Subject: Robot car chassis for our school hire sets

Hello,

We hire out class sets of robot kits to schools, and we need a round two-deck robot car chassis as the rolling base. Pupils add the batteries, boards and sensors themselves. We expect to take 5,000 a year. The sets go from class to class: wheels get held with the power on, leads get pulled, and boards go on and off every week.

The car must turn on the spot inside a 220 mm circle, stand no more than 110 mm high and weigh no more than 400 g bare. It carries 1 kg on smooth indoor floors at 0.6 m/s or more, and climbs ramps of 3%. It runs from four AA cells, 6 V, and its drives together may draw 6.6 W in lasting use. A wheel held for a few seconds must not break anything.

Between the decks we need 35 mm of clear height over a strip 100 mm wide, for the battery holder and boards. Everything we fit uses M3 screws. We want a wide choice of places for it, sensors at the edge included, and ways for cables between the decks. Our motor driver has keyed two-pole headers of 2.5 mm pitch and may sit on either deck. Some classes measure wheel speed with a 20 mm slotted disc, whose bore is 5.4 mm with two flats 3.7 mm apart, so each drive needs a turning end for it.

Our service bench must be able to pull a wheel off by hand, and change a drive with a screwdriver and a small spanner.

We know you as a small maker of robot kits. No part may need a forming tool that serves this chassis alone, and assembly is by hand.

Regards,
Equipment manager, school hire

The designer's answer:

**What a loaded car asks of each wheel**

I allow 310 g for the car, so with 1 kg aboard it weighs 1.31 × 9.81 = 12.9 N. I take rolling drag as 0.6 N, which a floor test must confirm. A 3% ramp adds 12.9 × 0.03 = 0.39 N. With 66 mm tyres, each of two driven wheels then needs 0.01 N m on the level and 0.99 × 0.033 / 2 = 0.016 N m on the ramp.

The hard cases are a held wheel, which sees full stall torque, and a load set down near the rim, which can put nearly all 13 N on one support.

**Turning on the spot without tipping**

Four driven wheels would have to skid round. With axles 100 mm apart and a friction of 0.6, the drag moment is 12.9 × 0.6 × 50 = 387 N mm. At half the 149 mm track that asks for 5.2 N of push, while four drives of this size give 2.4 N lasting. So two wheels drive, and their speed difference steers.

One caster would not do. With 1 kg set 40 mm ahead of the axle, the 0.31 kg chassis would need its own centre 130 mm behind it, outside any deck that fits the circle. I use two swivel casters on the centre line, 65.5 mm before and behind the middle.

Four supports in one plane would let the casters lift the tyres. On their 12 mm spacers the caster wheels therefore stand 2 mm off the tyres' floor plane. Empty, the car rocks about 2.4° before a caster bears at its nearest, 48 mm from the axle. Under load the tyres, shafts, mounts and deck should give 0.9 to 1.3 mm, so on a level floor the tyres keep all of a weight that sits over the axle. The rest of the gap is for the foot of a ramp. That is an estimate to test. The line from a tyre to a caster that trails inward passes about 40 mm from the middle, so a load centred further out may tip the car.

**A disc with the wheels inside it**

The decks are 190 mm across. The tyres sit in notches of the lower deck and stay within about 93 mm of the middle, and so do the swinging casters. The axle lies 2.5 mm behind the middle, so the car sweeps 2 × 97.5 = 195 mm.

The decks are 3 mm plywood, laser-cut, which needs no tool. Acrylic cuts as easily, but an upper deck would weigh 94 g against 53 g, and it cracks from slot corners and close holes when dropped. The lower deck is narrowest beside its 38 mm centre hole: 118 − 38 = 80 mm. Even if all 10 N of payload came down on the two front posts, they would bend it by 10 × 50 = 500 N mm, or 4.2 MPa; thin birch plywood bears about 10 even across its face grain.

Four 47 mm hexagonal brass posts join the decks. Between them, the highest fixed parts on the lower deck are the bracket heads at 3.5 mm, which leaves 43.5 mm above them. Both decks have M3 clearance holes along the front and rear rims and in rows, and 15 mm and 38 mm holes for cables.

**Torque from 6 V**

The motor is a bought brushed 130 type. Through 48:1 it gives 245 rpm free at 0.22 A and stalls at 0.078 N m and 1.5 A. Heat in the winding sets the lasting torque. At 0.02 N m it takes 0.55 A, which leaves 0.55² × 4 Ω = 1.2 W in the winding. Two motors then draw 6.6 W.

That 0.02 N m covers the ramp's 0.016. Leaving out one mesh, for 36:1, would give about 0.015, which is too little. The wheel holds 200 rpm up to 0.014 N m, which is 0.69 m/s on 66 mm tyres. A 50 mm wheel needs only 0.0075 N m on the level and turns at 221 rpm, but that gives 0.58.

**Four meshes in a narrow case**

The motor lies lengthwise and drives a crown gear, 8 to 32 teeth. Three spur meshes follow: 12 to 36, 21 to 28 and 12 to 36. All three share a centre distance of 12 mm, so one steel pin and the output shaft carry every gear but the motor's pinion, in a case 18.8 mm wide and 22.6 mm high.

The gears are moulded acetal, module 0.5. At stall the last mesh carries 0.078 / 0.009 = 8.7 N on a 3.6 mm face. With a form factor of 0.25 that is 19 MPa at the tooth root, against a yield of about 65.

The output shaft is one piece with its gear and stands 9 mm out of both sides: one end for the wheel, the other for the slotted disc. The wheel's load acts 17.8 mm from the root of the flats. That gives about 11 MPa there with the load shared, 6.4 N, and 23 MPa with all 13 N on one wheel. The sharp step there still needs a fillet and a fatigue check. The shaft runs in plain greased holes in the ABS case. The outer one then carries about 27 N on 5.5 × 1.8 mm, or 2.7 MPa.

**Hanging the drives from a flat sheet**

A folded metal bracket would bring in a second sheet and a folding step. Plywood T-shaped brackets come from the decks' sheet instead. Two M3 × 30 screws clamp each gearbox between a pair, and the brackets' heads rest on the deck. The wheel pushes the gearbox up against the deck, and its overhang pulls up to 12 N on the inner bracket. The square upper nut lies 0.05 mm under the deck and cannot turn. The screw heads clear the wheel rim by 0.9 mm.

**Wheels and casters**

The ABS hub presses on the shaft's flats with small crush ribs. A hollow natural-rubber tyre stretches over it, and two ribs round the rim support the tread. The rubber is pressed between tread segments and stripped off its core.

Each caster has a plate and fork pressed from 0.8 mm steel, with fourteen 3 mm balls between them, a cold-headed centre rivet and a retaining cup. Its polypropylene wheel turns on a semi-tubular rivet.

All these moulded and pressed parts need tools. They are plain enough to serve other kits, and must do so, because the brief allows no tool for this chassis alone.

**Leads that survive pulling**

A tie round each motor takes the pull off its solder joints and passes it to the motor. A silicone strap, hooked to the gearbox, holds the motor forward; pulled back 0.4 mm, the motor hangs by its pinion on the case. The leads rise through the rear 15 mm holes and end in keyed two-pole plugs that reach about 110 mm beyond. The top of the upper deck is 50 mm above the top of the hole they leave. For delivery they are tied along the rear rim.

**Assembly and service**

Gear motors and casters are built aside. The inner bracket drops through the deck, the gear motor comes up from below, the outer bracket slides in from the side, and the screws and nuts follow. Then come casters, leads, posts, wheels and the upper deck. To change a drive in use, when the delivery tie is already cut, unplug its leads, pull the wheel, undo two screws and slide the outer bracket out. The plug passes down through its hole.

**Check against the brief**

- Turning circle 220 mm: met, 195.
- Height 110 mm: met, 99.4 over the screw heads.
- Mass 400 g: met by estimate, 310; to be weighed.
- 1 kg payload: to be tested for the load share between tyres and casters; deck stress is low. The load's centre must stay within 40 mm of the middle, or the car may tip. The buyer hasn't agreed to that yet; otherwise the supports must stand wider.
- 0.6 m/s: met by calculation at a full 6 V on the motors, 0.69, but missed at 1.2 V a cell: (4.8 − 0.38 × 4) / (6 − 0.22 × 4) × 245 = 157 rpm, or 0.54. Either the buyer names the cell voltage at which the speed counts, or the motor must be faster; drag, the driver's voltage drop and half-spent cells to be tested.
- 3% ramp: met by calculation; a loaded car must still be tried at its foot, however its casters point. The torque is there, 0.016 of 0.02 N m. At the ramp's foot the casters touch 53 mm ahead of the axle and 78 mm behind it, so the ground lies 53 × 78 / 131 × 0.03 = 0.95 mm lower under the tyres. If the car is set down with its casters pointing apart, 83 and 78 mm from the axle, the drop grows to 83 × 78 / 161 × 0.03 = 1.21 mm. The swivels' play adds nothing to the gap: an unloaded fork hangs 0.3 mm lower and is only pushed back up before it bears. With casters only 1 mm off the floor plane, the drop could thus take all the load off the tyres. The 2 mm leaves them (2 − 1.21) / 1.3 × 12.9 = 7.8 N, which at a friction of 0.6 gives 4.7 N of grip against 0.6 + 0.39 = 1 N of drag and slope, but lets the empty car rock twice as far.
- 6 V and 6.6 W: met by calculation on the ramp, 5.9 W. At 0.02 N m there is no margin on the power, so the motors' current and heat must be measured.
- 35 mm over a 100 mm strip: met, 43.5 over the brackets and 41.3 over the stowed plugs.
- M3 places, cable ways and driver plugs: met, with 36 free M3 holes in the upper deck and five cable holes in each.
- Weekly board changes: no thread in the decks can wear, but the upper deck's screws need a thread lock that bears reuse.
- Pulled leads: to be tested, for the tie's grip and for the pinion's on the motor shaft.
- 20 mm disc: met; the shaft axis is 11.3 mm below the deck, so the disc clears by 1.3.
- Held wheel: not met while nothing cuts the power to a held motor. The teeth bear it by calculation; the press fits and the winding are to be tested. The winding stands it for seconds only, so the power must then be cut; a fuse in the battery lead may not open for one held wheel. Each motor therefore needs a self-resetting thermal cut-out on its can, wired into the red lead, which also opens when weak cells lower the stall current. The can warms later than the winding, so the cut-out's type, place and opening temperature have to be worked out by test, until it opens before the winding burns.
- Wheel off by hand: about 45 N expected; to be tested.
- Drive change with simple tools: met if the wheel comes off by hand; the rest takes a cross-head screwdriver and a 5.5 mm spanner.
- 5,000 a year, hand assembly: not shown and not costed; the assembly time has to be worked out.
- No tool for this chassis alone: met only while other kits share the drive, wheel and caster tools; which kits do must be settled before release.

The weak spots are my own trades. The overhung plastic shaft can creep if a loaded car is stored on its wheels. The plain bearings and soft steel races will wear, and nothing seals them against hair and dust. There is no brake. Creep and wear stay open until they are worked out for the hire life, which the buyer has yet to name; the shaft may need a steel core.

**Open points**

The model that follows doesn't have these yet, and they hold up its release:

- the fillets at the roots of the output shaft's flats;
- the motors' thermal cut-outs, until a wheel held with the power on leaves the motor safe to touch.

design.py (build123d, millimetres) builds the pieces and their assembly, and ends with product, the parts list, where each made piece names the folder of its shop programs. Its other words: bodies: what moves as one, the first standing still; joins: how the copies of a body hold; joints: a tree, each at 0 in the pose drawn; flexible: thin and springy; couples: gears, screws, belts and cables; rolls: how it runs on the floor; cables: drawn only; order: each copy with the way it comes from, and how far; show: about six seconds of the product at work; along: threaded on before the wire is fixed; in_place: wound, tied or threaded where it sits; carries: the load of its use; yearly: how many are made in a year; spec: the ratings, loads, sizes and flows of such a product; drives: what moves each axis; tools: tool points with their payload; tolerances: datums, sizes and fits that matter, by piece. Part 1 of 2:

FILE: design.py
"""Round two-deck plywood robot chassis: two geared drive wheels and two swivel casters."""

import math

from build123d import *


# ---- Decks
DECK_D = 190
PLY = 3
SCREW_HOLE = 3.2  # M3 clearance
CENTRE_HOLE = 38
CABLE_HOLE = 15
CABLE_X, CABLE_NEAR, CABLE_FAR = 38, 38, 57
RIM_R, RIM_STEP, POST_PLACE = 86, 11.25, 5  # the posts take the fifth rim hole on each side
ROW_Y, ROW_PITCH, ROW_HOLES = 38, 9.5, 5
SENSOR_Y, SENSOR_PITCH = 88, 4.8
NOTCH_X, NOTCH_Y, NOTCH_L, HORN_R = 59, 1, 70, 2.5
SLOT_PLAY = 0.2

# ---- Posts, spacers and M3 screws
M3 = 3
HEX_AF, HEX_CHAMFER = 4.5, 0.3  # catalogue M3 standoffs, for a 4.5 spanner; their lengths go in steps of 1
POST_L, SPACER_L = 47, 12
TAP_DRILL, POST_THREAD, POST_DRILLED = 2.5, 7, 9.5
DECK_SCREW_L, CASTER_SCREW_L, MOTOR_SCREW_L = 8, 5, 30
PAN_HEAD, WASHER_HEAD, WASHER_D = (5.6, 2.4), (5.2, 2.1), 7  # across and high: ISO 7045, and PWM3 washer head
NUT_AF, NUT_H = 5.5, 1.8  # DIN 562 square nut; the deck lies over a whole side of the upper one and stops it turning

# ---- Drive wheel: axis Z, +Z outward
TYRE_D, TYRE_W, TRACK, AXLE_Y = 66, 26, 149, 2.5
SHOULDER_R, SHOULDER_Z = 30.8, 11.8
TYRE_WALL = 2.5
BLOCKS, GROOVE_W, GROOVE_DEEP, CROSS_DEEP = 30, 0.8, 1, 0.6
ROW_W, GROOVE_FLANK = 3.9, 20  # between the five ring grooves; the flanks open outward
RIM_D, RIM_BORE, RIM_HALF = 50.4, 46.2, 12.8
SEAT_D, RIDGE_D, BEAD_FROM, BEAD_TO = 48.8, 51.6, 9.3, 11.7
BEAD_STRETCH = 0.5  # the tyre is moulded 2% under its rim
CROWN_RIB_Z, CROWN_RIB_T, CROWN_STRETCH = 2, 1.3, 0.15  # two ribs round the rim carry the tread, which gives 0.25 under 6.5 N
SPOKES, SPOKE_Z, SPOKE_T, SPOKE_ROOT, SPOKE_TIP = 5, 11.8, 1.8, 13, 6
WINDOW_R, WINDOW_CORNER, STEP_R, STEP_DEEP = 20.7, 2.5, 22.4, 0.7
DISH_D, DISH_DEEP, BOSS_D, RIB_T, RIB_H = 15, 3, 8.4, 1.2, 7
CRUSH_H, CRUSH_R, CRUSH_Y = 0.05, 0.4, 1.2  # ribs in the bore grip the shaft's flats; the wheel goes on and off with about 45 N

# ---- Gearbox: output axis Z, the motor along +X, the seam at Z = 0, the wheel on -Z
BOX_W, BOX_H, BOX_REAR, BOX_CORNER, BOX_WALL = 18.8, 22.6, 26.8, 3.5, 1.3
SIDE_WALL, BEARING_D, BEARING_OUT = 1.1, 8, 0.5
NECK_END, NECK_W, PINION_ROOM = 38, 17.4, 3.7
PINION_STOP, BULKHEAD_HOLE = 0.4, 2.8  # pulled back so far, the motor hangs by its pinion on the bulkhead, still in mesh
PAD_L, PAD_W = 2.4, 1.2  # backs the crown gear where the pinion drives it
MOUNT_X, MOUNT_PITCH, MOUNT_HOLE = 20.5, 17, 3.1
CASE_SCREW_X, CASE_SCREW_Y, CASE_SCREW_SEAT = 24.2, 6.4, 4
CASE_SCREW_D, CASE_SCREW_L, CASE_SCREW_HEAD = 1.7, 10, (3.2, 1.4)
DOWEL_AT, DOWEL_D, DOWEL_H = 8.5, 1.6, 2.5
PEG_D, PEG_H = 4, 2
TAB_L, TAB_W, TAB_T, TAB_HOLE = 5, 5, 2.6, 2
HOOK_X, HOOK_POST, HOOK_LIP, HOOK_W, HOOK_T = 33.5, 2, 1.8, 4, 1.2
SHAFT_D, SHAFT_FLATS, SHAFT_OUT, FLAT_L, SHAFT_CORE = 5.4, 3.7, 9, 8, 1.9  # TT gear motor shaft
JOURNAL_D, IDLER_SEAT = 5.5, 5.8
PIN_D, PIN_L, PIN_FROM, PIN_ROOM = 2, 18, -10.2, 0.5  # ISO 2338
RUN = 0.2
GEAR_PLAY, SEAT_PLAY = 0.1, 0.05  # greased bores of gears and shaft; seats of pin and motor. Together they open a mesh by 0.17
END_PLAY = 0.1  # at each of the three thrust faces on an axis
PRESS = 0.06
DRAFT, ROOT_R = 1, 0.4

# ---- Gears, 4 x 3 x 4/3 x 3 = 48
MODULE, PRESSURE, BACKLASH, TOOTH_ROOT_R = 0.5, 20, 0.06, 0.17
Z_MOTOR, Z_CROWN, MOTOR_SHIFT, MOTOR_ADDENDUM = 8, 32, 0.4, 0.8
Z_SMALL, Z_LARGE, SHIFT = 12, 36, 0.3  # second and fourth mesh
Z_IDLER, Z_THIRD, IDLER_SHIFT, THIRD_SHIFT = 21, 28, -0.1, -0.35  # third mesh, shifted onto the same centres; its wheel passes in front of the motor pinion
CENTRES = MODULE * (Z_SMALL + Z_LARGE) / 2
FLOOR_Z = -8  # where output gear and third gear begin
# Wheels that overlap lie 0.7 or more apart, of which end play and tilt take 0.45 to 0.6
OUTPUT_TOP, THIRD_FROM, THIRD_TO, THIRD_TOP = -4.4, -3.7, -1.7, -1.5
THIRD_HUB, COLLAR_D, COLLAR_H = 7, 3.6, 0.3
IDLER_FROM, SECOND_FROM, SECOND_TO = -3.9, -0.8, 1
CROWN_TIP, CROWN_ROOT, CROWN_BACK, CROWN_IN, CROWN_OUT = 1.75, 2.75, 4, 7.8, 8.9
CROWN_TOOTH = (0.46, 1), (0.34, 1.45)  # tip and root width at the inner and the outer end
PINION_FROM, PINION_L = 19.8, 5
PINION_FIT = (-0.04, 0.03)  # limits of its bore, which stays tight on the motor's knurl

# ---- Motor, frame 130: shaft along +Z from its front face
MOTOR_X = 28
MOTOR_D, MOTOR_FLATS, MOTOR_L, CAP_L, CAN_T = 20, 15, 25, 5, 0.5
NOSE_D, NOSE_L, TAIL_D, TAIL_L = 6, 1.6, 10, 2
ROTOR_SHAFT, ROTOR_OUT, ROTOR_D = 2, 9.5, 12.6
KEY_W, KEY_L, KEY_PITCH = 1.4, 2, 4
KNURLS, KNURL_L, KNURL_DEEP = 12, 6, 0.1
TERMINAL_Y, TERMINAL_Z, TERMINAL_OUT = 5.8, -23, 10
STRAP_T, STRAP_W, STRAP_WEB, STRAP_BEND, EYE_L, EYE_W = 1.5, 9, 3, 2.5, 4, 5
STRAP_SLANT = 4  # the taut strap runs at 45 degrees from the end cap's corner to the edge of the tail boss
STRAP_PULL = 0.7  # the soft strap, 60 Shore A, is so much short at its eyes and again round the tail: 4% stretch, 2.5 N on the motor

# ---- Motor brackets
GEARBOX_X = 46.3
HEAD_L, HEAD_H = 25, 3.5
STEM_W, STEM_END, STEM_R = 12, 5, 2
STEM_HOLE, STEM_SLOT = 3.1, 3.6  # the round lower hole keeps the gearbox up against the deck, the upper slot takes up the pitch

# ---- Caster: swivel axis Z, the plate's top at Z = 0, the wheel trails along +X
CASTER_Y, CASTER_HOLES = 65.5, (28.5, 23.5)
PLATE_EDGE, PLATE_WAIST, PLATE_HOLE, SHEET = 4, 2, 3.4, 0.8
DISH_Z, RACE_Z, LEDGE_Z, CROWN_Z, DECK_Z = 0, 1.7, 0.3, -1.3, -5.2  # upper faces of plate and fork
LEDGE_R, RACE_FOOT = 11, 11.6
BALL_D, BALLS, BALL_R = 3, 14, 7
GROOVE_R, PLATE_FLANK, FORK_FLANK = 1.6, 55, 42  # the greased balls lie in a groove in both pieces, too steep to climb
FORK_R, FORK_W, FORK_EDGE, FORK_FOOT, SKIRT_Z = 12.6, 15.2, 1.5, 11, -7.6
FORK_TURN, KNEE = 58, (-0.3, -9.4)  # where the skirt leaves its circle, and where the leg leaves the skirt
CASTER_RIM, CASTER_WEB, CASTER_HUB, CASTER_CROWN = 3, 2.6, 8.6, 0.8
TRAIL, EYE_R, CASTER_D, CASTER_W = 15, 5, 23, 12.5
CASTER_LIFT = 2  # with the fork pressed up against its balls; under the payload, tyre, shaft, mount and deck give 0.9 to 1.3, and the foot of a 3% ramp takes up to 1.21
AXLE_D, AXLE_HEAD, AXLE_HEAD_H, AXLE_HOLLOW = 4.5, 6.8, 1.2, 3.3
KING_D, KING_TENON, KING_HEAD, KING_HEAD_H, KING_UPSET = 5.5, 4, 8, 1.2, 6.8
CUP_D, CUP_Z, SWIVEL_PLAY, RIVET_PLAY = 10.2, -3, 0.3, 0.1
FRONT_SWIVEL, REAR_SWIVEL = 10, 82

# ---- Motor leads
LEAD_D, PLUG_PITCH, PLUG_L, PLUG_W, PLUG_H = 1.4, 2.5, 7.8, 7.3, 5.7  # JST XH
STOW_R, STOW_FROM, PLUG_R, PLUG_AT = 90.5, 17, 89.5, 34  # the leads lie along the rear rim; degrees from the centre line
LEAD_BEND, TIE_Z, TIE_W, TIE_T, TIE_HEAD = 6, -18, 2.5, 1, (3.5, 4.6, 4.6)

# ---- Places that follow
AXLE_Z = TYRE_D / 2
LOWER_Z = AXLE_Z + BOX_H / 2
UPPER_Z = LOWER_Z + PLY + POST_L
PLATE_Z = LOWER_Z - SPACER_L
CASTER_AXLE_Z = CASTER_D / 2 + CASTER_LIFT - PLATE_Z
BRACKET_Y = AXLE_Y + MOUNT_X
BRACKET_OFF = (BOX_W + PLY) / 2
SHAFT_HALF = BOX_W / 2 + SHAFT_OUT
BOSS_END = GEARBOX_X + SHAFT_HALF - FLAT_L - TRACK / 2
HOOK_UNDER = NECK_W / 2 + STRAP_T + RUN
EYE_X = HOOK_X + STRAP_PULL
STRAP_BACK = MOTOR_X + MOTOR_L + TAIL_L - STRAP_PULL
DRILL_POINT = TAP_DRILL / 2 / math.tan(math.radians(59))
BALL_Z = RACE_Z - SHEET - BALL_D / 2
BULKHEAD_X = PINION_FROM + PINION_L + PINION_STOP
PLUG_Z = LOWER_Z + PLY + PLUG_H / 2
MOUNTS = [(MOUNT_X, s * MOUNT_PITCH / 2) for s in (-1, 1)]
CASE_SCREWS = [(CASE_SCREW_X, s * CASE_SCREW_Y) for s in (-1, 1)]
CORED = [(BOX_REAR - 2.2, s * (BOX_H / 2 - 2.2)) for s in (-1, 1)]
DOWELS = [(-DOWEL_AT, s * DOWEL_AT) for s in (-1, 1)]
PLATE_HOLES = [(i * CASTER_HOLES[0] / 2, j * CASTER_HOLES[1] / 2) for i in (-1, 1) for j in (-1, 1)]
UP = (Align.CENTER, Align.CENTER, Align.MIN)
DOWN = (Align.CENTER, Align.CENTER, Align.MAX)


def polar(r, degrees):
    return r * math.cos(math.radians(degrees)), r * math.sin(math.radians(degrees))


def lean(height, degrees=DRAFT):
    return height * math.tan(math.radians(degrees))


def turned(*points):
    """A half section (r, z) in the XZ plane, to revolve about Z."""
    with BuildSketch(Plane.XZ) as section:
        Polygon(*points, align=None)
    return section.sketch


def cone(d, z0, z1, degrees=DRAFT / 2):
    """The half section of a boss or cored hole: d across at z0, narrowing toward z1."""
    return turned((0, z0), (d / 2, z0), (d / 2 - lean(abs(z1 - z0), degrees), z1), (0, z1))


def pin(d, z0, z1, degrees=DRAFT / 2):
    with BuildPart() as part:
        revolve(cone(d, z0, z1, degrees), Axis.Z)
    return part.part


# ================================================================ Decks and brackets


def rim_hole(place, end):
    """Hole number place, counted from the centre line at the front (end -1) or the rear (end 1)."""
    y, x = polar(RIM_R, place * RIM_STEP)
    return x, end * y


POSTS = [rim_hole(k, end) for k in (-POST_PLACE, POST_PLACE) for end in (-1, 1)]


def deck_disc(sensor_end, caster_ends):
    """The hole pattern that both decks share; the tight row of sensor holes lies at sensor_end."""
    with BuildSketch() as disc:
        Circle(DECK_D / 2)
        Circle(CENTRE_HOLE / 2, mode=Mode.SUBTRACT)
        with Locations((0, sensor_end * CABLE_NEAR), (0, -sensor_end * CABLE_FAR)), GridLocations(2 * CABLE_X, 0, 2, 1):
            Circle(CABLE_HOLE / 2, mode=Mode.SUBTRACT)
        with Locations([rim_hole(k, end) for end in (-1, 1) for k in range(-POST_PLACE, POST_PLACE + 1) if k or end != sensor_end]):
            Circle(SCREW_HOLE / 2, mode=Mode.SUBTRACT)
        with GridLocations(ROW_PITCH, 2 * ROW_Y, ROW_HOLES, 2):
            Circle(SCREW_HOLE / 2, mode=Mode.SUBTRACT)
        with Locations((0, sensor_end * SENSOR_Y)), GridLocations(SENSOR_PITCH, 0, ROW_HOLES, 1):
            Circle(SCREW_HOLE / 2, mode=Mode.SUBTRACT)
        with Locations([(0, end * CASTER_Y) for end in caster_ends]), Locations(PLATE_HOLES):
            Circle(SCREW_HOLE / 2, mode=Mode.SUBTRACT)
    return disc.sketch


def make_upper_deck():
    with BuildPart() as deck:
        extrude(deck_disc(1, [1]), PLY)
    return deck.part


def make_lower_deck():
    disc = deck_disc(-1, [-1, 1])
    with BuildPart() as deck:
        with BuildSketch() as plan:
            add(disc)
            with Locations((0, NOTCH_Y)), GridLocations(2 * NOTCH_X + DECK_D, 0, 2, 1):
                Rectangle(DECK_D, NOTCH_L, mode=Mode.SUBTRACT)
            fillet([v for v in plan.vertices() if abs(v.X) > TRACK / 2 and abs(abs(v.Y - NOTCH_Y) - NOTCH_L / 2) < 0.01], HORN_R)
            # Slots for the inner brackets; recesses, open to the notches, for the outer ones
            for x, width in ((GEARBOX_X - BRACKET_OFF, PLY), (GEARBOX_X + BRACKET_OFF + PLY / 2, 2 * PLY)):
                with Locations((-x, BRACKET_Y), (x, BRACKET_Y)):
                    Rectangle(width + SLOT_PLAY, STEM_W + SLOT_PLAY, mode=Mode.SUBTRACT)
        extrude(amount=PLY)
    return deck.part


def make_motor_bracket():
    """Origin on the motor's axis; the stem hangs toward -Y. The neck is cut to the batch's measured thickness, PLY."""
    neck = BOX_H / 2 + PLY
    with BuildPart() as bracket:
        with BuildSketch() as plan:
            with Locations((0, neck)):
                Rectangle(HEAD_L, HEAD_H, align=(Align.CENTER, Align.MIN))
                Rectangle(STEM_W, neck + MOUNT_PITCH / 2 + STEM_END, align=(Align.CENTER, Align.MAX))
            fillet(plan.vertices().group_by(Axis.Y)[0], STEM_R)
            with Locations((0, -MOUNT_PITCH / 2)):
                Circle(STEM_HOLE / 2, mode=Mode.SUBTRACT)
            with Locations((0, MOUNT_PITCH / 2)):
                SlotOverall(STEM_SLOT, STEM_HOLE, rotation=90, mode=Mode.SUBTRACT)
        extrude(amount=PLY / 2, both=True)
    return bracket.part


# ================================================================ Posts and spacers


def hex_bar(length):
    corner = HEX_AF / math.sqrt(3)
    land = corner - HEX_CHAMFER
    with BuildPart() as bar:
        with BuildSketch():
            RegularPolygon(HEX_AF / 2, 6, major_radius=False)
        extrude(amount=length)
        revolve(turned((0, 0), (land, 0), (land + 1, 1), (land + 1, length - 1), (land, length), (0, length)), Axis.Z, mode=Mode.INTERSECT)
    return bar.part


def make_post():
    with BuildPart() as post:
        add(hex_bar(POST_L))
        for end, way in ((0, 1), (POST_L, -1)):
            hole = [(0, 0), (M3 / 2, 0), (M3 / 2, POST_THREAD), (TAP_DRILL / 2, POST_THREAD), (TAP_DRILL / 2, POST_DRILLED), (0, POST_DRILLED + DRILL_POINT)]
            revolve(turned(*[(r, end + way * z) for r, z in hole]), Axis.Z, mode=Mode.SUBTRACT)
    return post.part


def make_caster_spacer():
    with BuildPart() as spacer:
        add(hex_bar(SPACER_L))
        Hole(M3 / 2)
    return spacer.part


# ================================================================ Drive wheel


def two_flats(d, across):
    with BuildSketch() as section:
        Circle(d / 2)
        Rectangle(across, d, mode=Mode.INTERSECT)
    return section.sketch


def hub_windows(r):
    """The five openings between the spokes, out to that radius."""
    with BuildSketch() as windows:
        Circle(r)
        with PolarLocations(0, SPOKES):
            Polygon((0, -SPOKE_ROOT / 2), (RIM_BORE / 2, -SPOKE_TIP / 2), (RIM_BORE / 2, SPOKE_TIP / 2), (0, SPOKE_ROOT / 2), align=None, mode=Mode.SUBTRACT)
        fillet([v for v in windows.vertices() if math.hypot(v.X, v.Y) < WINDOW_R - 1], WINDOW_CORNER)
    return windows.sketch


def spoke_rib():
    """Stands behind the spoke on +X, from the boss to the rim."""
    under, dish = SPOKE_Z - SPOKE_T, SPOKE_Z - DISH_DEEP
    with BuildPart() as rib:
        with BuildSketch(Plane.YZ.offset(BOSS_D / 2 - 0.5)):
            with Locations((0, under + 0.2)):
                Trapezoid(RIB_T, RIB_H, 90 - DRAFT, rotation=180, align=(Align.CENTER, Align.MIN))
        extrude(amount=(RIM_BORE - BOSS_D) / 2 + 0.9)
        revolve(turned((0, dish - 0.5), (DISH_D / 2, dish - 0.5), (DISH_D / 2, SPOKE_Z), (0, SPOKE_Z)), Axis.Z, mode=Mode.SUBTRACT)
    return rib.part


def hub_bore():
    """The room for the shaft: drafted, tight at its floor, with four crush ribs that have no draft."""
    with BuildPart() as room:
        for z, over in ((BOSS_END, 2 * lean(FLAT_L, 0.6) - PRESS), (BOSS_END + FLAT_L, -PRESS)):
            with BuildSketch(Plane.XY.offset(z)):
                add(two_flats(SHAFT_D + over, SHAFT_FLATS + over))
        loft(ruled=True)
        with BuildSketch(Plane.XY.offset(BOSS_END)):
            with GridLocations(SHAFT_FLATS + 2 * (CRUSH_R - CRUSH_H), 2 * CRUSH_Y, 2, 2):
                Circle(CRUSH_R)
        extrude(amount=FLAT_L, mode=Mode.SUBTRACT)
    return room.part


def crown_ribs():
    """The half section of the two ribs that stand round the rim and reach the inside of the tread."""
    foot, tip = SEAT_D / 2 - 0.3, TYRE_D / 2 - TYRE_WALL + CROWN_STRETCH
    with BuildSketch(Plane.XZ) as ribs:
        with Locations([(foot, s * CROWN_RIB_Z) for s in (-1, 1)]):
            Trapezoid(CROWN_RIB_T + 2 * lean(tip - foot), tip - foot, 90 - DRAFT, rotation=-90, align=(Align.CENTER, Align.MIN))
        fillet(ribs.vertices().group_by(Axis.X)[-1], 0.3)
    return ribs.sketch


def make_wheel_hub():
    rib, shaft_seat, tread_ribs = spoke_rib(), hub_bore(), crown_ribs()
    bore, seat, lip, ridge = RIM_BORE / 2, SEAT_D / 2, RIM_D / 2, RIDGE_D / 2
    under, dish = SPOKE_Z - SPOKE_T, SPOKE_Z - DISH_DEEP
    inner = bore - lean(RIM_HALF + under)
    bead_seat = [(lip, RIM_HALF), (lip, BEAD_TO + 0.05), (seat, BEAD_TO), (seat, BEAD_FROM), (ridge, BEAD_FROM - 0.05), (ridge, BEAD_FROM - 1.1), (seat, BEAD_FROM - 1.2)]
    with BuildPart() as hub:
        # Rim with two bead seats, face, dished centre and boss
        with BuildSketch(Plane.XZ) as section:
            roots = [(inner, under), (BOSS_D / 2 + lean(dish - BOSS_END, DRAFT / 2), dish - SPOKE_T), (DISH_D / 2 - 1.5, dish)]
            Polygon((0, dish), roots[2], (DISH_D / 2, SPOKE_Z), (bore, SPOKE_Z), (bore + 0.4, RIM_HALF),
                    *bead_seat, *[(r, -z) for r, z in reversed(bead_seat)],
                    (bore + 0.9, -RIM_HALF), (bore, -RIM_HALF + 0.9), roots[0], (DISH_D / 2 + 1.2, under), (DISH_D / 2 - 0.3, dish - SPOKE_T),
                    roots[1], (BOSS_D / 2, BOSS_END), (0, BOSS_END), align=None)
            fillet([section.vertices().sort_by_distance(point)[0] for point in roots], 2 * ROOT_R)
        revolve(axis=Axis.Z)
        revolve(tread_ribs, Axis.Z)
        with BuildSketch(Plane.XY.offset(under)):
            add(hub_windows(WINDOW_R))
        extrude(amount=SPOKE_T, mode=Mode.SUBTRACT)
        # Between the spokes the rim steps down to the windows
        with BuildSketch(Plane.XY.offset(SPOKE_Z)):
            add(hub_windows(STEP_R))
        extrude(amount=-STEP_DEEP, mode=Mode.SUBTRACT)
        with PolarLocations(0, SPOKES):
            add(rib)
        # Ribbed press seat for the two-flat shaft, with a lead-in, cored on up to the dish
        add(shaft_seat, mode=Mode.SUBTRACT)
        with BuildSketch(Plane.XY.offset(BOSS_END)):
            add(two_flats(SHAFT_D + 0.7, SHAFT_FLATS + 0.7))
        extrude(amount=0.5, taper=45, mode=Mode.SUBTRACT)
        revolve(cone(SHAFT_FLATS - 0.3, BOSS_END + FLAT_L, dish - SPOKE_T), Axis.Z, mode=Mode.SUBTRACT)
    return hub.part


def tyre_section():
    """The tyre's outer skin, with all that it shuts in."""
    lip, bead = RIM_D / 2 - BEAD_STRETCH, SEAT_D / 2 - BEAD_STRETCH
    with BuildSketch(Plane.XZ) as section:
        with BuildLine():
            ThreePointArc((SHOULDER_R, -SHOULDER_Z), (TYRE_D / 2, 0), (SHOULDER_R, SHOULDER_Z))
            for s in (-1, 1):
                ThreePointArc((SHOULDER_R, s * SHOULDER_Z), (RIM_D / 2 + 1.6, s * TYRE_W / 2), (lip, s * RIM_HALF))
                Polyline((lip, s * RIM_HALF), (lip, s * (BEAD_TO + 0.05)), (bead, s * BEAD_TO))
            Line((bead, -BEAD_TO), (bead, BEAD_TO))
        make_face()
    return section.sketch


def tyre_hollow():
    """The air room between the beads."""
    side, corner = SHOULDER_Z - TYRE_WALL + 0.7, SHOULDER_R - TYRE_WALL + 0.5
    with BuildSketch(Plane.XZ) as section:
        with BuildLine():
            ThreePointArc((corner, -side), (TYRE_D / 2 - TYRE_WALL, 0), (corner, side))
            for s in (-1, 1):
                Polyline((corner, s * side), (RIDGE_D / 2 + 1, s * side), (RIDGE_D / 2, s * (BEAD_FROM - 0.05)), (SEAT_D / 2 - BEAD_STRETCH, s * BEAD_FROM), (0, s * BEAD_FROM))
            Line((0, -BEAD_FROM), (0, BEAD_FROM))
        make_face()
        fillet(section.vertices().group_by(Axis.X)[-1], 1)
    return section.sketch


def tread_radius(z):
    rise = TYRE_D / 2 - SHOULDER_R
    crown = (SHOULDER_Z**2 + rise**2) / (2 * rise)
    return TYRE_D / 2 - crown + math.sqrt(crown**2 - z**2)


def cross_groove(z0, z1, slant):
    """The groove between two blocks of the row from z0 to z1."""
    a, b = Vector(tread_radius(z0), -slant / 2, z0), Vector(tread_radius(z1), slant / 2, z1)
    along = (b - a).normalized()
    out = Vector(b.Z - a.Z, 0, a.X - b.X).normalized()
    with BuildPart() as groove:
        with BuildSketch(Plane((a + b) / 2 - out * CROSS_DEEP, along, out)):
            Rectangle((b - a).length - 0.3, GROOVE_W)
        extrude(amount=1.2, taper=-GROOVE_FLANK)
    return groove.part


def make_tyre():
    rings = [k * ROW_W for k in range(-2, 3)]
    edges = [-TYRE_W / 2, *rings, TYRE_W / 2]
    # Six rows of blocks: the slant of each row's cross grooves, and its stagger in pitches
    rows = [(-0.9, 0), (0.9, 0.25), (0.9, 0.45), (0.9, 0.65), (0.9, 0.85), (-0.9, 0.1)]
    grooves = [(cross_groove(z0, z1, slant), stagger) for z0, z1, (slant, stagger) in zip(edges, edges[1:], rows)]
    with BuildPart() as tyre:
        revolve(tyre_section(), Axis.Z)
        revolve(tyre_hollow(), Axis.Z, mode=Mode.SUBTRACT)
        with BuildSketch(Plane.XZ):
            for z in rings:
                floor, half = tread_radius(z) - GROOVE_DEEP, GROOVE_W / 2
                Polygon((floor, z - half), (floor + 2, z - half - lean(2, GROOVE_FLANK)), (floor + 2, z + half + lean(2, GROOVE_FLANK)), (floor, z + half), align=None)
        revolve(axis=Axis.Z, mode=Mode.SUBTRACT)
        for groove, stagger in grooves:
            with PolarLocations(0, BLOCKS, start_angle=stagger * 360 / BLOCKS):
                add(groove, mode=Mode.SUBTRACT)
    return tyre.part


# ================================================================ Gears


def spur(teeth, shift=0.0, addendum=1.0):
    """An involute outline with a tooth on +X; below the base circle the flanks are radial, and they end in a fillet."""
    alpha = math.radians(PRESSURE)
    pitch = MODULE * teeth / 2
    base, tip, root = pitch * math.cos(alpha), pitch + MODULE * (addendum + shift), pitch - MODULE * (1.25 - shift)

    def half(r):
        a = math.acos(min(base / r, 1))
        return math.degrees((math.pi / 2 + 2 * shift * math.tan(alpha)) / teeth - BACKLASH / 2 / pitch + math.tan(alpha) - alpha - math.tan(a) + a)

    with BuildSketch() as outline:
        with BuildLine():
            for k in range(teeth):
                at = 360 * k / teeth
                for s in (-1, 1):
                    ThreePointArc(*[polar(r, at + s * half(r)) for r in (base, (base + tip) / 2, tip)])
                    Line(polar(root, at + s * half(base)), polar(base, at + s * half(base)))
                Line(polar(tip, at - half(tip)), polar(tip, at + half(tip)))
                Line(polar(root, at + half(base)), polar(root, at + 360 / teeth - half(base)))
        make_face()
        fillet([v for v in outline.vertices() if math.hypot(v.X, v.Y) < root + 0.01], TOOTH_ROOT_R)
    return outline.sketch


def teeth_at(z, teeth, shift=0.0, gap_first=False):
    """The outline at height z; gears on the pin turn a gap toward the output shaft."""
    return Pos(0, 0, z) * Rot(0, 0, 180 / teeth * gap_first) * spur(teeth, shift)


def seat_d(z):
    """The output shaft's drafted round, on which the second gear and the cover run."""
    return IDLER_SEAT - 2 * lean(z - FLOOR_Z, DRAFT / 2)


def make_motor_pinion():
    with BuildPart() as pinion:
        extrude(spur(Z_MOTOR, MOTOR_SHIFT, MOTOR_ADDENDUM), PINION_L)
        Hole((ROTOR_SHAFT - PRESS) / 2)
        revolve(cone(ROTOR_SHAFT + 0.5, 0, 0.5, 45), Axis.Z, mode=Mode.SUBTRACT)
    return pinion.part


def crown_tooth():
    """A face-gear tooth on +X: its flanks lean more toward the outside."""
    with BuildPart() as tooth:
        for r, (tip, root) in zip((CROWN_IN, CROWN_OUT - 0.05), CROWN_TOOTH):
            with BuildSketch(Plane.YZ.offset(r)):
                Polygon((-tip / 2, CROWN_TIP), (tip / 2, CROWN_TIP), (root / 2, CROWN_ROOT), (-root / 2, CROWN_ROOT), align=None)
        loft(ruled=True)
    return tooth.part


def make_crown_gear():
    tooth, collar = crown_tooth(), THIRD_TOP + END_PLAY + COLLAR_H
    with BuildPart() as gear:
        with Locations((0, 0, CROWN_ROOT)):
            Cylinder(CROWN_OUT, CROWN_BACK - CROWN_ROOT, align=UP)
        with PolarLocations(0, Z_CROWN, start_angle=180 / Z_CROWN):
            add(tooth)
        extrude(teeth_at(collar, Z_SMALL, SHIFT, True), CROWN_ROOT - collar)
        revolve(cone(COLLAR_D, collar, collar - COLLAR_H), Axis.Z)
        Hole((PIN_D + GEAR_PLAY) / 2)
    return gear.part


def make_second_gear():
    """Idles on the output shaft; its bore has the draft of its seat."""
    with BuildPart() as gear:
        extrude(teeth_at(SECOND_FROM, Z_LARGE, -SHIFT), SECOND_TO - SECOND_FROM)
        extrude(teeth_at(IDLER_FROM, Z_IDLER, IDLER_SHIFT), SECOND_FROM - IDLER_FROM)
        revolve(cone(seat_d(IDLER_FROM) + GEAR_PLAY, IDLER_FROM, SECOND_TO), Axis.Z, mode=Mode.SUBTRACT)
    return gear.part


def make_third_gear():
    with BuildPart() as gear:
        extrude(teeth_at(FLOOR_Z, Z_SMALL, SHIFT, True), THIRD_FROM - FLOOR_Z)
        extrude(teeth_at(THIRD_FROM, Z_THIRD, THIRD_SHIFT, True), THIRD_TO - THIRD_FROM)
        revolve(cone(THIRD_HUB, THIRD_TO, THIRD_TOP, DRAFT), Axis.Z)
        Hole((PIN_D + GEAR_PLAY) / 2)
    return gear.part


def make_output_shaft():
    """The double-ended shaft and the output gear, moulded as one."""
    with BuildPart() as shaft:
        revolve(cone(JOURNAL_D, FLOOR_Z, FLAT_L - SHAFT_HALF, 0), Axis.Z)
        revolve(cone(IDLER_SEAT, FLOOR_Z, SHAFT_HALF - FLAT_L), Axis.Z)
        for s in (-1, 1):
            with BuildSketch(Plane((0, 0, s * (SHAFT_HALF - FLAT_L)), (1, 0, 0), (0, 0, s))):
                add(two_flats(SHAFT_D, SHAFT_FLATS))
            extrude(amount=FLAT_L)
        chamfer(shaft.edges().group_by(Axis.Z)[0] + shaft.edges().group_by(Axis.Z)[-1], 0.3)
        extrude(teeth_at(FLOOR_Z, Z_LARGE, -SHIFT), OUTPUT_TOP - FLOOR_Z)
        revolve(cone(SHAFT_D + 2, OUTPUT_TOP, IDLER_FROM - END_PLAY, 0), Axis.Z)
        for s in (-1, 1):
            revolve(cone(SHAFT_CORE, s * SHAFT_HALF, s * 0.6), Axis.Z, mode=Mode.SUBTRACT)
    return shaft.part


# ================================================================ Gearbox halves


def along_motor(d, flats, x0, x1):
    """A flat-sided round along the motor's axis."""
    with BuildPart() as part:
        with BuildSketch(Plane.YZ.offset(x0)):
            Circle(d / 2)
            Rectangle(d, flats, mode=Mode.INTERSECT)
        extrude(amount=x1 - x0)
    return part.part


def slab(x0, x1, width, z0, z1, degrees=DRAFT):
    """A drafted block from z0, narrowing toward z1."""
    with BuildPart() as part:
        with BuildSketch(Plane(((x0 + x1) / 2, 0, z0), (1, 0, 0), (0, 0, z1 - z0))):
            Rectangle(x1 - x0, width)
        extrude(amount=abs(z1 - z0), taper=degrees)
    return part.part


def half_room(side):
    """The room in one half (side -1: case, 1: cover) for the gears and the motor."""
    deep, r, throat = BOX_W / 2 - SIDE_WALL, BOX_H / 2 - BOX_WALL, CENTRES + CROWN_OUT
    with BuildPart() as room:
        with BuildSketch(Plane((0, 0, 0), (1, 0, 0), (0, 0, side))):
            with BuildLine():
                ThreePointArc((0, r), (-r, 0), (0, -r))
                for s in (-1, 1):
                    Line((0, s * r), (CENTRES, s * r))
                    RadiusArc((CENTRES, s * r), (throat, s * PINION_ROOM), s * (r + 0.8))
                    Line((throat, s * PINION_ROOM), (BULKHEAD_X, s * PINION_ROOM))
                Line((BULKHEAD_X, -PINION_ROOM), (BULKHEAD_X, PINION_ROOM))
            make_face()
        extrude(amount=deep, taper=DRAFT)
        fillet(room.faces().sort_by(Axis.Z)[-1 if side > 0 else 0].edges(), ROOT_R)
        add(along_motor(MOTOR_D + 2 * SEAT_PLAY, MOTOR_FLATS + 2 * SEAT_PLAY, MOTOR_X - 1, NECK_END + 3) & slab(MOTOR_X - 0.05, NECK_END + 2, 2 * BOX_H, 0, side * BOX_W, DRAFT / 2))
        add(along_motor(NOSE_D + SEAT_PLAY, BOX_W, 0, MOTOR_X + 1) & slab(MOTOR_X - NOSE_L - RUN, NECK_END, BOX_H, 0, side * BOX_W))
        add(along_motor(BULKHEAD_HOLE, BOX_W, BULKHEAD_X - 1, MOTOR_X) & slab(0, NECK_END, BOX_H, 0, side * BOX_W))
        # The core that forms the hook's underside
        add(slab(HOOK_X - HOOK_LIP - 0.3, HOOK_X + 0.1, HOOK_W + 0.6, side * (MOTOR_FLATS / 2 - 0.5), side * HOOK_UNDER, 3))
    return room.part


def half_shell(side):
    """What both halves share: box, neck, end tab, strap hook, inner room and mounting holes."""
    neck = along_motor(BOX_H - 0.2, NECK_W, BOX_REAR - 1, NECK_END + 1) & slab(0, NECK_END, 2 * BOX_H, 0, side * BOX_W)
    seam = Plane((0, 0, 0), (1, 0, 0), (0, 0, side))
    with BuildPart() as shell:
        with BuildSketch(seam) as plan:
            with Locations((-BOX_H / 2, 0)):
                Rectangle(BOX_REAR + BOX_H / 2, BOX_H, align=(Align.MIN, Align.CENTER))
            fillet(plan.vertices().group_by(Axis.X)[0], BOX_CORNER)
        extrude(amount=BOX_W / 2, taper=DRAFT)
        fillet(shell.faces().sort_by(Axis.Z)[-1 if side > 0 else 0].edges(), 0.4)
        add(neck)
        with BuildSketch(seam) as tab:
            with Locations((-BOX_H / 2 - TAB_L, 0)):
                Rectangle(TAB_L + 0.5, TAB_W, align=(Align.MIN, Align.CENTER))
            fillet(tab.vertices().group_by(Axis.X)[0], 1)
            with Locations((-BOX_H / 2 - TAB_L / 2, 0)):
                Circle(TAB_HOLE / 2, mode=Mode.SUBTRACT)
        extrude(amount=TAB_T / 2)
        add(slab(HOOK_X, HOOK_X + HOOK_POST, HOOK_W, side * (NECK_W / 2 - 0.5), side * HOOK_UNDER, 0))
        add(slab(HOOK_X - HOOK_LIP, HOOK_X + HOOK_POST, HOOK_W, side * HOOK_UNDER, side * (HOOK_UNDER + HOOK_T), 0))
        add(half_room(side), mode=Mode.SUBTRACT)
        for at in MOUNTS:
            with Locations(at):
                add(pin(MOUNT_HOLE + 2 * lean(BOX_W / 2, DRAFT / 2), 0, side * BOX_W / 2), mode=Mode.SUBTRACT)
    return shell.part


def make_gearbox_case():
    """The half toward the wheel, with the peg that seats the gear pin."""
    floor, face = SIDE_WALL - BOX_W / 2, -BOX_W / 2
    with BuildPart() as case:
        add(half_shell(-1))
        revolve(cone(BEARING_D, floor, FLOOR_Z - END_PLAY, 0), Axis.Z)
        revolve(cone(BEARING_D, face, face - BEARING_OUT, 10), Axis.Z)
        revolve(cone(JOURNAL_D + GEAR_PLAY, 0, face - BEARING_OUT, 0), Axis.Z, mode=Mode.SUBTRACT)
        with Locations((CENTRES, 0)):
            add(pin(PEG_D + 0.6, floor, FLOOR_Z - END_PLAY, 0))
            add(pin(PEG_D, face, face - PEG_H, DRAFT))
            add(pin(PIN_D, 0, PIN_FROM, 0), mode=Mode.SUBTRACT)
            add(pin(PIN_D + 0.6, FLOOR_Z - END_PLAY, FLOOR_Z - END_PLAY - 0.4, 45), mode=Mode.SUBTRACT)
        with Locations(DOWELS):
            add(pin(DOWEL_D, 0, DOWEL_H - 0.3, 0))
            add(pin(DOWEL_D, DOWEL_H - 0.3, DOWEL_H, 45))
            add(pin(DOWEL_D + 0.2, face, -BOX_WALL), mode=Mode.SUBTRACT)
        with Locations(CASE_SCREWS):
            add(pin(CASE_SCREW_HEAD[0] + 0.3, face, -CASE_SCREW_SEAT), mode=Mode.SUBTRACT)
            add(pin(CASE_SCREW_D + 0.3, -CASE_SCREW_SEAT, 0), mode=Mode.SUBTRACT)
    return case.part


def make_gearbox_cover():
    """The inner half, with the bosses that keep the gears in their planes."""
    roof, face = BOX_W / 2 - SIDE_WALL, BOX_W / 2
    bore, over = seat_d(SECOND_TO) + GEAR_PLAY, CROWN_BACK + END_PLAY
    with BuildPart() as cover:
        add(half_shell(1))
        # Shaft bearing; its front half reaches past the crown gear to the second gear
        revolve(cone(bore + 2.5, roof, SECOND_TO + END_PLAY, DRAFT), Axis.Z)
        add(slab(0, CENTRES, CENTRES, 0, over + 0.4, DRAFT), mode=Mode.SUBTRACT)
        revolve(cone(bore, SECOND_TO, face), Axis.Z, mode=Mode.SUBTRACT)
        add(slab(CENTRES + CROWN_OUT - PAD_L - RUN, CENTRES + CROWN_OUT - RUN, PAD_W, roof, over))
        with Locations((CENTRES, 0)):
            add(pin(PEG_D + 0.6, roof, over, DRAFT))
            add(pin(PIN_D + SEAT_PLAY, over, PIN_FROM + PIN_L + PIN_ROOM, 0), mode=Mode.SUBTRACT)
            add(pin(PIN_D + 0.7, over, over + 0.4, 45), mode=Mode.SUBTRACT)
        with Locations(DOWELS):
            add(pin(DOWEL_D + 0.15, 0, DOWEL_H + 0.5, 0), mode=Mode.SUBTRACT)
            add(pin(DOWEL_D + 0.5, face, DOWEL_H + 0.5), mode=Mode.SUBTRACT)
        with Locations(CASE_SCREWS):
            add(pin(0.8 * CASE_SCREW_D, 0, CASE_SCREW_L - CASE_SCREW_SEAT, 0), mode=Mode.SUBTRACT)
            add(pin(2, face, CASE_SCREW_L - CASE_SCREW_SEAT), mode=Mode.SUBTRACT)
        with Locations(CORED):
            add(pin(1.8, 0, roof), mode=Mode.SUBTRACT)
    return cover.part


def make_motor_strap():
    """Lies round the motor's tail, with an eye on each hook."""
    tip, inside = EYE_X - STRAP_WEB, NECK_W / 2
    tab_l, tab_w = EYE_L + 2 * STRAP_WEB, EYE_W + 2 * STRAP_WEB
    with BuildSketch() as room:
        Rectangle(STRAP_BACK, 2 * inside, align=(Align.MIN, Align.CENTER))
        chamfer(room.vertices().group_by(Axis.X)[-1], STRAP_SLANT)
        fillet(room.vertices(), STRAP_BEND)
    with BuildPart() as strap:
        with BuildSketch(Plane.XZ):
            add(room.sketch)
            offset(amount=STRAP_T)
            add(room.sketch, mode=Mode.SUBTRACT)
        extrude(amount=tab_w, both=True)
        with BuildSketch():
            with Locations((tip, 0)):
                RectangleRounded(tab_l, tab_w, 1, align=(Align.MIN, Align.CENTER))
                Rectangle(STRAP_BACK, STRAP_W, align=(Align.MIN, Align.CENTER))
            with Locations((EYE_X, 0)):
                Rectangle(EYE_L, EYE_W, align=(Align.MIN, Align.CENTER), mode=Mode.SUBTRACT)
        extrude(amount=BOX_W, both=True, mode=Mode.INTERSECT)
        with BuildSketch(Plane.YZ.offset(STRAP_BACK)):
            Circle((ROTOR_SHAFT + 1) / 2)
        extrude(amount=STRAP_T, mode=Mode.SUBTRACT)
    return strap.part


# ================================================================ Caster


def pressed_section(line, radii):
    """The half section of a round pressing, SHEET thick under the line (r, z) of its upper face, with those middle radii at its corners."""
    corners = [Vector(r, z) for r, z in line]
    normals = [Vector(b.Y - a.Y, a.X - b.X).normalized() for a, b in zip(corners, corners[1:])]
    mitres = [normals[0], *[(m + n) / (1 + m.dot(n)) for m, n in zip(normals, normals[1:])], normals[-1]]
    under = [p + m * SHEET for p, m in zip(corners, mitres)]
    with BuildSketch(Plane.XZ) as section:
        Polygon(*[(p.X, p.Y) for p in corners + under[::-1]], align=None)
        for k, radius in enumerate(radii, 1):
            hollow = math.copysign(SHEET / 2, normals[k - 1].cross(normals[k]).Z)
            for point, r in ((corners[k], radius - hollow), (under[k], radius + hollow)):
                fillet(section.vertices().sort_by_distance(point)[0], r)
    return section.sketch


def race(radius, z, flank, inner_z, outer_z):
    """Foot, apex and foot of a V on the ball circle, whose apex, once rounded with that radius, lies at z."""
    apex = z + math.copysign(radius / math.cos(math.radians(flank)) - radius, z - inner_z)
    return [(BALL_R - lean(abs(apex - inner_z), 90 - flank), inner_z), (BALL_R, apex), (BALL_R + lean(abs(apex - outer_z), 90 - flank), outer_z)]


def plate_section(out):
    """Dished centre, ball race, ledge and flat flange, out to that radius."""
    ring = race(GROOVE_R + SHEET, RACE_Z, PLATE_FLANK, DISH_Z, LEDGE_Z)
    return pressed_section([(0, DISH_Z), *ring, (LEDGE_R, LEDGE_Z), (RACE_FOOT, 0), (out, 0)], [1.1, GROOVE_R + SHEET / 2, 1.1, 1.2, 1.2])


def make_caster_plate():
    with BuildPart() as plate:
        revolve(plate_section(sum(CASTER_HOLES)), Axis.Z)
        with BuildSketch():
            with BuildLine():
                x, y = CASTER_HOLES[0] / 2, CASTER_HOLES[1] / 2
                ear = polar(PLATE_EDGE, -20)
                for s in (-1, 1):
                    Line((-x, s * (y + PLATE_EDGE)), (x, s * (y + PLATE_EDGE)))
                    ThreePointArc((s * (x + ear[0]), y + ear[1]), (s * (x + PLATE_EDGE - PLATE_WAIST), 0), (s * (x + ear[0]), -y - ear[1]))
                    for t in (-1, 1):
                        ThreePointArc((s * x, t * (y + PLATE_EDGE)), (s * (x + PLATE_EDGE), t * y), (s * (x + ear[0]), t * (y + ear[1])))
            make_face()
            with Locations(PLATE_HOLES):
                Circle(PLATE_HOLE / 2, mode=Mode.SUBTRACT)
            Circle((KING_TENON + RIVET_PLAY) / 2, mode=Mode.SUBTRACT)
        extrude(amount=5, both=True, mode=Mode.INTERSECT)
    return plate.part


def crown_section():
    """The fork's raised crown, with the groove that the balls run in."""
    groove = race(GROOVE_R, BALL_Z - BALL_D / 2, FORK_FLANK, CROWN_Z, CROWN_Z)
    return pressed_section([(0, CROWN_Z), *groove, (FORK_FOOT - 0.7, CROWN_Z), (FORK_FOOT - 0.6, DECK_Z), (FORK_FOOT, DECK_Z)], [1, GROOVE_R + SHEET / 2, 0.9, 0.9, 1])


def fork_cup(less):
    """The drawn cup that the fork is trimmed from: its outside, or with less = SHEET its inside."""
    half = FORK_W / 2
    with BuildPart() as cup:
        with BuildSketch(Plane.XY.offset(DECK_Z - less)):
            with BuildLine():
                ThreePointArc(polar(FORK_R, FORK_TURN), (-FORK_R, 0), polar(FORK_R, -FORK_TURN))
                x, y = polar(FORK_R, FORK_TURN)
                waist = x + (y - half) * math.tan(math.radians(FORK_TURN))
                FilletPolyline((x, y), (waist, half), (TRAIL + 2.5 * EYE_R, half), (TRAIL + 2.5 * EYE_R, -half), (waist, -half), (x, -y), radius=5)
            make_face()
            if less:
                offset(amount=-less)
        extrude(amount=CASTER_AXLE_Z - EYE_R - 2 - DECK_Z + less)
        fillet(cup.faces().sort_by(Axis.Z)[-1].edges(), FORK_EDGE - less)
    return cup.part


def fork_side_view():
    """The trim line: a short skirt round the nose, then the leg down to its eye."""
    eye, knee, heel = Vector(TRAIL, CASTER_AXLE_Z), KNEE, (TRAIL - 1.5, DECK_Z)

    def touch(point, way):
        """Where a line from the point meets the eye."""
        d = Vector(point) - eye
        x, z = polar(EYE_R, math.degrees(math.atan2(d.Y, d.X) + way * math.acos(EYE_R / d.length)))
        return eye.X + x, eye.Y + z

    with BuildSketch(Plane.XZ) as view:
        Polygon((-FORK_R - 1, 0), (-FORK_R - 1, SKIRT_Z), (-7, SKIRT_Z), knee, touch(knee, 1), touch(heel, -1), heel, (heel[0], 0), align=None)
        fillet(view.vertices().sort_by_distance(knee)[0], 6)
        with Locations(eye):
            Circle(EYE_R)
    return view.sketch


def make_caster_fork():
    with BuildPart() as fork:
        add(fork_cup(0))
        add(fork_cup(SHEET), mode=Mode.SUBTRACT)
        Cylinder(FORK_FOOT, 2 * (SHEET - DECK_Z), mode=Mode.SUBTRACT)
        revolve(crown_section(), Axis.Z)
        extrude(fork_side_view(), FORK_R + 1, both=True, mode=Mode.INTERSECT)
        Hole((KING_D + RUN) / 2)
        with BuildSketch(Plane.XZ):
            with Locations((TRAIL, CASTER_AXLE_Z)):
                Circle((AXLE_D + RIVET_PLAY) / 2)
        extrude(amount=FORK_W, both=True, mode=Mode.SUBTRACT)
    return fork.part


def cup_section(out):
    rim = CROWN_Z - SHEET - SWIVEL_PLAY
    return pressed_section([(0, CUP_Z), (3.3, CUP_Z), (4.4, rim), (out, rim)], [1.3, 1.3])


def make_retaining_cup():
    with BuildPart() as cup:
        revolve(cup_section(CUP_D / 2), Axis.Z)
        Hole((KING_D + RIVET_PLAY) / 2)
    return cup.part


def make_centre_rivet():
    """As set: the shoulder bears under the plate, the tenon is upset on top."""
    head, shoulder = CUP_Z - SHEET, DISH_Z - SHEET
    with BuildPart() as rivet:
        with BuildSketch(Plane.XZ) as section:
            Polygon((0, head - KING_HEAD_H), (KING_HEAD / 2, head - KING_HEAD_H), (KING_HEAD / 2, head), (KING_D / 2, head), (KING_D / 2, shoulder),
                    (KING_TENON / 2, shoulder), (KING_TENON / 2, DISH_Z), (KING_UPSET / 2, DISH_Z), (KING_UPSET / 2, DISH_Z + KING_HEAD_H), (0, DISH_Z + KING_HEAD_H), align=None)
            fillet([v for v in section.vertices().group_by(Axis.Y)[0] + section.vertices().group_by(Axis.Y)[-1] if v.X > 0], 0.6)
        revolve(axis=Axis.Z)
    return rivet.part


def make_caster_axle():
    """A semi-tubular rivet as set: headed at -Z, rolled over at +Z."""
    half, r, head = FORK_W / 2, AXLE_D / 2, AXLE_HEAD / 2
    with BuildPart() as axle:
        with BuildSketch(Plane.XZ) as section:
            Polygon((0, -half - AXLE_HEAD_H), (head, -half - AXLE_HEAD_H), (head, -half), (r, -half), (r, half), (head, half), (head, half + AXLE_HEAD_H),
                    (AXLE_HOLLOW / 2, half + AXLE_HEAD_H), (AXLE_HOLLOW / 2, half - 1), (0, half - 1.5), align=None)
            fillet([v for v in section.vertices().group_by(Axis.Y)[0] + section.vertices().group_by(Axis.Y)[-1] if v.X > 0], 0.8)
        revolve(axis=Axis.Z)
    return axle.part


def make_caster_wheel():
    r, half, hub = CASTER_D / 2, CASTER_W / 2, FORK_W / 2 - SHEET - RUN
    web, bore = CASTER_WEB / 2, (AXLE_D + RUN) / 2
    with BuildPart() as wheel:
        with BuildSketch(Plane.XZ) as section:
            with BuildLine():
                ThreePointArc((r - CASTER_CROWN, -half), (r, 0), (r - CASTER_CROWN, half))
                for s in (-1, 1):
                    Polyline((r - CASTER_CROWN, s * half), (r - CASTER_RIM, s * half), (r - CASTER_RIM - 0.3, s * web), (CASTER_HUB / 2 + 0.3, s * web), (CASTER_HUB / 2, s * hub),
                             (bore + 0.4, s * hub), (bore + 0.1, s * (hub - 0.3)), (bore, 0))
            make_face()
            fillet([v for v in section.vertices() if v.X > r - 1 or abs(abs(v.Y) - web) < 0.01], 1)
        revolve(axis=Axis.Z)
    return wheel.part


# ================================================================ Bought parts


def cap_keys():
    """Two fingers of the end cap reach into notches of the can on each round side."""
    with BuildPart() as keys:
        with BuildSketch(Plane.XY.offset(CAP_L - MOTOR_L)):
            Circle(MOTOR_D / 2)
            Circle(MOTOR_D / 2 - 2 * CAN_T, mode=Mode.SUBTRACT)
            Rectangle(KEY_PITCH + KEY_W, 2 * MOTOR_D, mode=Mode.INTERSECT)
            Rectangle(KEY_PITCH - KEY_W, 2 * MOTOR_D, mode=Mode.SUBTRACT)
        extrude(amount=KEY_L)
    return keys.part


def make_motor_can():
    keys = cap_keys()
    with BuildPart() as can:
        extrude(two_flats(MOTOR_D, MOTOR_FLATS), CAP_L - MOTOR_L)
        fillet(can.faces().sort_by(Axis.Z)[-1].edges(), 0.6)
        extrude(Pos(0, 0, -2 * CAN_T) * two_flats(MOTOR_D - 2 * CAN_T, MOTOR_FLATS - 2 * CAN_T), -MOTOR_L, mode=Mode.SUBTRACT)
        add(keys, mode=Mode.SUBTRACT)
        Cylinder(NOSE_D / 2, NOSE_L, align=UP)
        Hole(ROTOR_SHAFT / 2 + 0.02)
    return can.part


def make_motor_magnet():
    with BuildPart() as magnet:
        with BuildSketch(Plane.XY.offset(-3)):
            Circle(MOTOR_D / 2 - CAN_T)
            Circle(ROTOR_D / 2 + 0.4, mode=Mode.SUBTRACT)
            with Locations((0, 3.5)):
                Rectangle(MOTOR_FLATS - 3, MOTOR_D, align=(Align.CENTER, Align.MIN), mode=Mode.INTERSECT)
        extrude(amount=-12)
    return magnet.part


def make_motor_brush():
    """A brush leaf that lies on the commutator, and its solder terminal."""
    with BuildPart() as brush:
        with BuildSketch(Plane.XY.offset(TERMINAL_Z)):
            with BuildLine():
                Polyline((TERMINAL_OUT, TERMINAL_Y), (4, TERMINAL_Y), (1, 2.2), (-2, 2.2))
                offset(amount=0.15, kind=Kind.INTERSECTION)
            make_face()
        extrude(amount=0.9, both=True)
    return brush.part

def make_motor_end_cap():
    brush, keys = make_motor_brush(), cap_keys()
    with BuildPart() as cap:
        extrude(Pos(0, 0, -MOTOR_L) * two_flats(MOTOR_D, MOTOR_FLATS), CAP_L)
        fillet(cap.faces().sort_by(Axis.Z)[0].edges(), 0.8)
        extrude(Pos(0, 0, 1 - MOTOR_L) * two_flats(MOTOR_D - 3, MOTOR_FLATS - 3), CAP_L, mode=Mode.SUBTRACT)
        with Locations((0, 0, -MOTOR_L)):
            Cylinder(TAIL_D / 2, TAIL_L, align=DOWN)
        with Locations([(0, s * MOTOR_D / 2, CAP_L - MOTOR_L) for s in (-1, 1)]):
            Box(KEY_PITCH - KEY_W, 1.6, 2 * CAP_L, mode=Mode.SUBTRACT)
        add(keys)
        Hole(ROTOR_SHAFT / 2 + 0.02, MOTOR_L + TAIL_L + 1)
        add([brush, Rot(180, 0, 0) * Pos(0, 0, -2 * TERMINAL_Z) * brush], mode=Mode.SUBTRACT)
    return cap.part


def make_motor_rotor():
    """Shaft with a straight knurl for the pinion, three wound poles, commutator and thrust collars."""
    with BuildPart() as rotor:
        with BuildSketch(Plane.XY.offset(-5)):
            Circle(ROTOR_D / 2)
            with PolarLocations(ROTOR_D / 2, 3, start_angle=60):
                Rectangle(6, 1.6, mode=Mode.SUBTRACT)
        extrude(amount=-9)
        tail = -MOTOR_L - TAIL_L - 1.6
        r = ROTOR_SHAFT / 2
        revolve(turned((0, ROTOR_OUT), (r, ROTOR_OUT), (r, -1.1), (2, -1.1), (2, -3), (5, -3), (5, -5), (2, -5), (2, -14), (5, -14), (5, -16.5), (2, -16.5), (2, 1.1 - MOTOR_L), (r, 1.1 - MOTOR_L), (r, tail), (0, tail)), Axis.Z)
        with BuildSketch(Plane.XY.offset(ROTOR_OUT)):
            with PolarLocations(r, KNURLS):
                RegularPolygon(KNURL_DEEP, 4)
        extrude(amount=-KNURL_L, mode=Mode.SUBTRACT)
    return rotor.part


def make_motor_plug():
    """JST XH two-pole housing with its two keys; the leads enter at Z = 0."""
    with BuildPart() as plug:
        Box(5.7, 4.1, PLUG_L, align=UP)
        Box(PLUG_W, PLUG_H, 0.9, align=UP)
        with Locations([(s * PLUG_PITCH / 2, PLUG_H / 4, 0) for s in (-1, 1)]):
            Box(0.8, PLUG_H / 2, PLUG_L - 1.5, align=UP)
        with Locations([(s * PLUG_PITCH / 2, 0, PLUG_L) for s in (-1, 1)]):
            Box(1, 1, 8, mode=Mode.SUBTRACT)
    return plug.part


def make_cable_tie():
    """Tight round motor and strap, with a lead pinched on each side of the strap; it would also flatten the soft strap on the can."""
    corner = Vector(NECK_W / 2 + STRAP_T, STRAP_W / 2 + 1)
    x, y = polar(MOTOR_D / 2, math.degrees(math.atan2(corner.Y, corner.X) + math.acos(MOTOR_D / 2 / corner.length)))
    with BuildSketch() as bundle:
        with BuildLine():
            for s in (-1, 1):
                ThreePointArc((x, s * y), (0, s * MOTOR_D / 2), (-x, s * y))
                Polyline((s * x, y), (s * corner.X, corner.Y), (s * corner.X, -corner.Y), (s * x, -y))
        make_face()
    with BuildPart() as tie:
        with BuildSketch():
            add(bundle.sketch)
            offset(amount=TIE_T)
            add(bundle.sketch, mode=Mode.SUBTRACT)
        extrude(amount=TIE_W / 2, both=True)
        with Locations((corner.X, 0, 0)):
            Box(*TIE_HEAD, align=(Align.MIN, Align.CENTER, Align.CENTER))
    return tie.part


def make_lead_tie():
    """Goes through the rearmost rim hole and round the deck's edge, over both pairs of leads; X runs outward from the deck's axis, Y up from its underside."""
    inner, edge, top = RIM_R + math.sqrt(SCREW_HOLE**2 - TIE_W**2) / 2, DECK_D / 2, PLY + 2 * LEAD_D
    with BuildSketch() as bundle:
        Polygon((inner, 0), (edge, 0), (edge, PLY), (STOW_R + LEAD_D, top), (STOW_R - LEAD_D, top), (inner, PLY), align=None)
    with BuildPart() as tie:
        with BuildSketch():
            add(bundle.sketch)
            offset(amount=TIE_T)
            add(bundle.sketch, mode=Mode.SUBTRACT)
        extrude(amount=TIE_W / 2, both=True)
        with Locations((STOW_R, 0, 0)):
            Box(*TIE_HEAD, rotation=(0, 0, -90), align=(Align.MIN, Align.CENTER, Align.CENTER))
    return tie.part


def screw(d, length, head_d, head_h, point=0.0, washer_d=0.0):
    """A cross-recessed pan head screw; the shank points to -Z."""
    tip = [(0, -length), (d / 2 - (0.4 * d if point else 0.35), -length), (d / 2, -length + (point or 0.35))]
    with BuildPart() as part:
        with BuildSketch(Plane.XZ):
            with BuildLine():
                rim = [(washer_d / 2, 0), (washer_d / 2, 0.6), (head_d / 2, 0.6)] if washer_d else [(head_d / 2, 0), (head_d / 2, 0.4 * head_h)]
                Polyline((0.25 * head_d, head_h), (0, head_h), *tip, (d / 2, 0), *rim)
                ThreePointArc(rim[-1], (0.42 * head_d, 0.76 * head_h), (0.25 * head_d, head_h))
            make_face()
        revolve(axis=Axis.Z)
        for plane in (Plane.XZ, Plane.YZ):
            with BuildSketch(plane):
                Polygon((-0.33 * head_d, head_h), (-0.1 * head_d, 0.25 * head_h), (0.1 * head_d, 0.25 * head_h), (0.33 * head_d, head_h), align=None)
            extrude(amount=0.07 * head_d, both=True, mode=Mode.SUBTRACT)
    return part.part


def make_deck_screw():
    return screw(M3, DECK_SCREW_L, *WASHER_HEAD, washer_d=WASHER_D)


def make_caster_screw():
    return screw(M3, CASTER_SCREW_L, *PAN_HEAD)


def make_motor_screw():
    return screw(M3, MOTOR_SCREW_L, *WASHER_HEAD, washer_d=WASHER_D)


def make_case_screw():
    return screw(CASE_SCREW_D, CASE_SCREW_L, *CASE_SCREW_HEAD, point=0.8 * CASE_SCREW_D)


def make_motor_nut():
    with BuildPart() as nut:
        Box(NUT_AF, NUT_AF, NUT_H, align=UP)
        Hole(M3 / 2)
    return nut.part


def make_gear_pin():
    with BuildPart() as part:
        Cylinder(PIN_D / 2, PIN_L, align=UP)
        chamfer(part.edges().filter_by(GeomType.CIRCLE), 0.2)
    return part.part


def make_ball():
    with BuildPart() as ball:
        Sphere(BALL_D / 2)
    return ball.part


# ================================================================ Assembly

if __name__ == "__main__":
    # Left, then right: one gear motor serves both sides, turned over about the motor's axis
    boxes = [Plane((s * GEARBOX_X, AXLE_Y, AXLE_Z), (0, 1, 0), (-s, 0, 0)).location for s in (-1, 1)]
    motors = [box * Plane((MOTOR_X, 0, 0), (0, 0, 1), (-1, 0, 0)).location for box in boxes]
    on_pin = [box * Pos(CENTRES, 0, 0) for box in boxes]
    wheels = [box * Pos(0, 0, GEARBOX_X - TRACK / 2) * Rot(180, 0, 0) for box in boxes]
    brackets = [Plane((s * GEARBOX_X + k * BRACKET_OFF, BRACKET_Y, AXLE_Z), (0, 1, 0), (1, 0, 0)).location for s in (-1, 1) for k in (s, -s)]
    # Front, then rear
    plates = [Pos(0, s * CASTER_Y, PLATE_Z) for s in (-1, 1)]
    forks = [plate * Rot(0, 0, angle) for plate, angle in zip(plates, (FRONT_SWIVEL, REAR_SWIVEL))]
    axles = [fork * Pos(TRAIL, 0, CASTER_AXLE_Z) * Rot(90, 0, 0) for fork in forks]
    feet = [plate * Pos(x, y) for plate in plates for x, y in PLATE_HOLES]
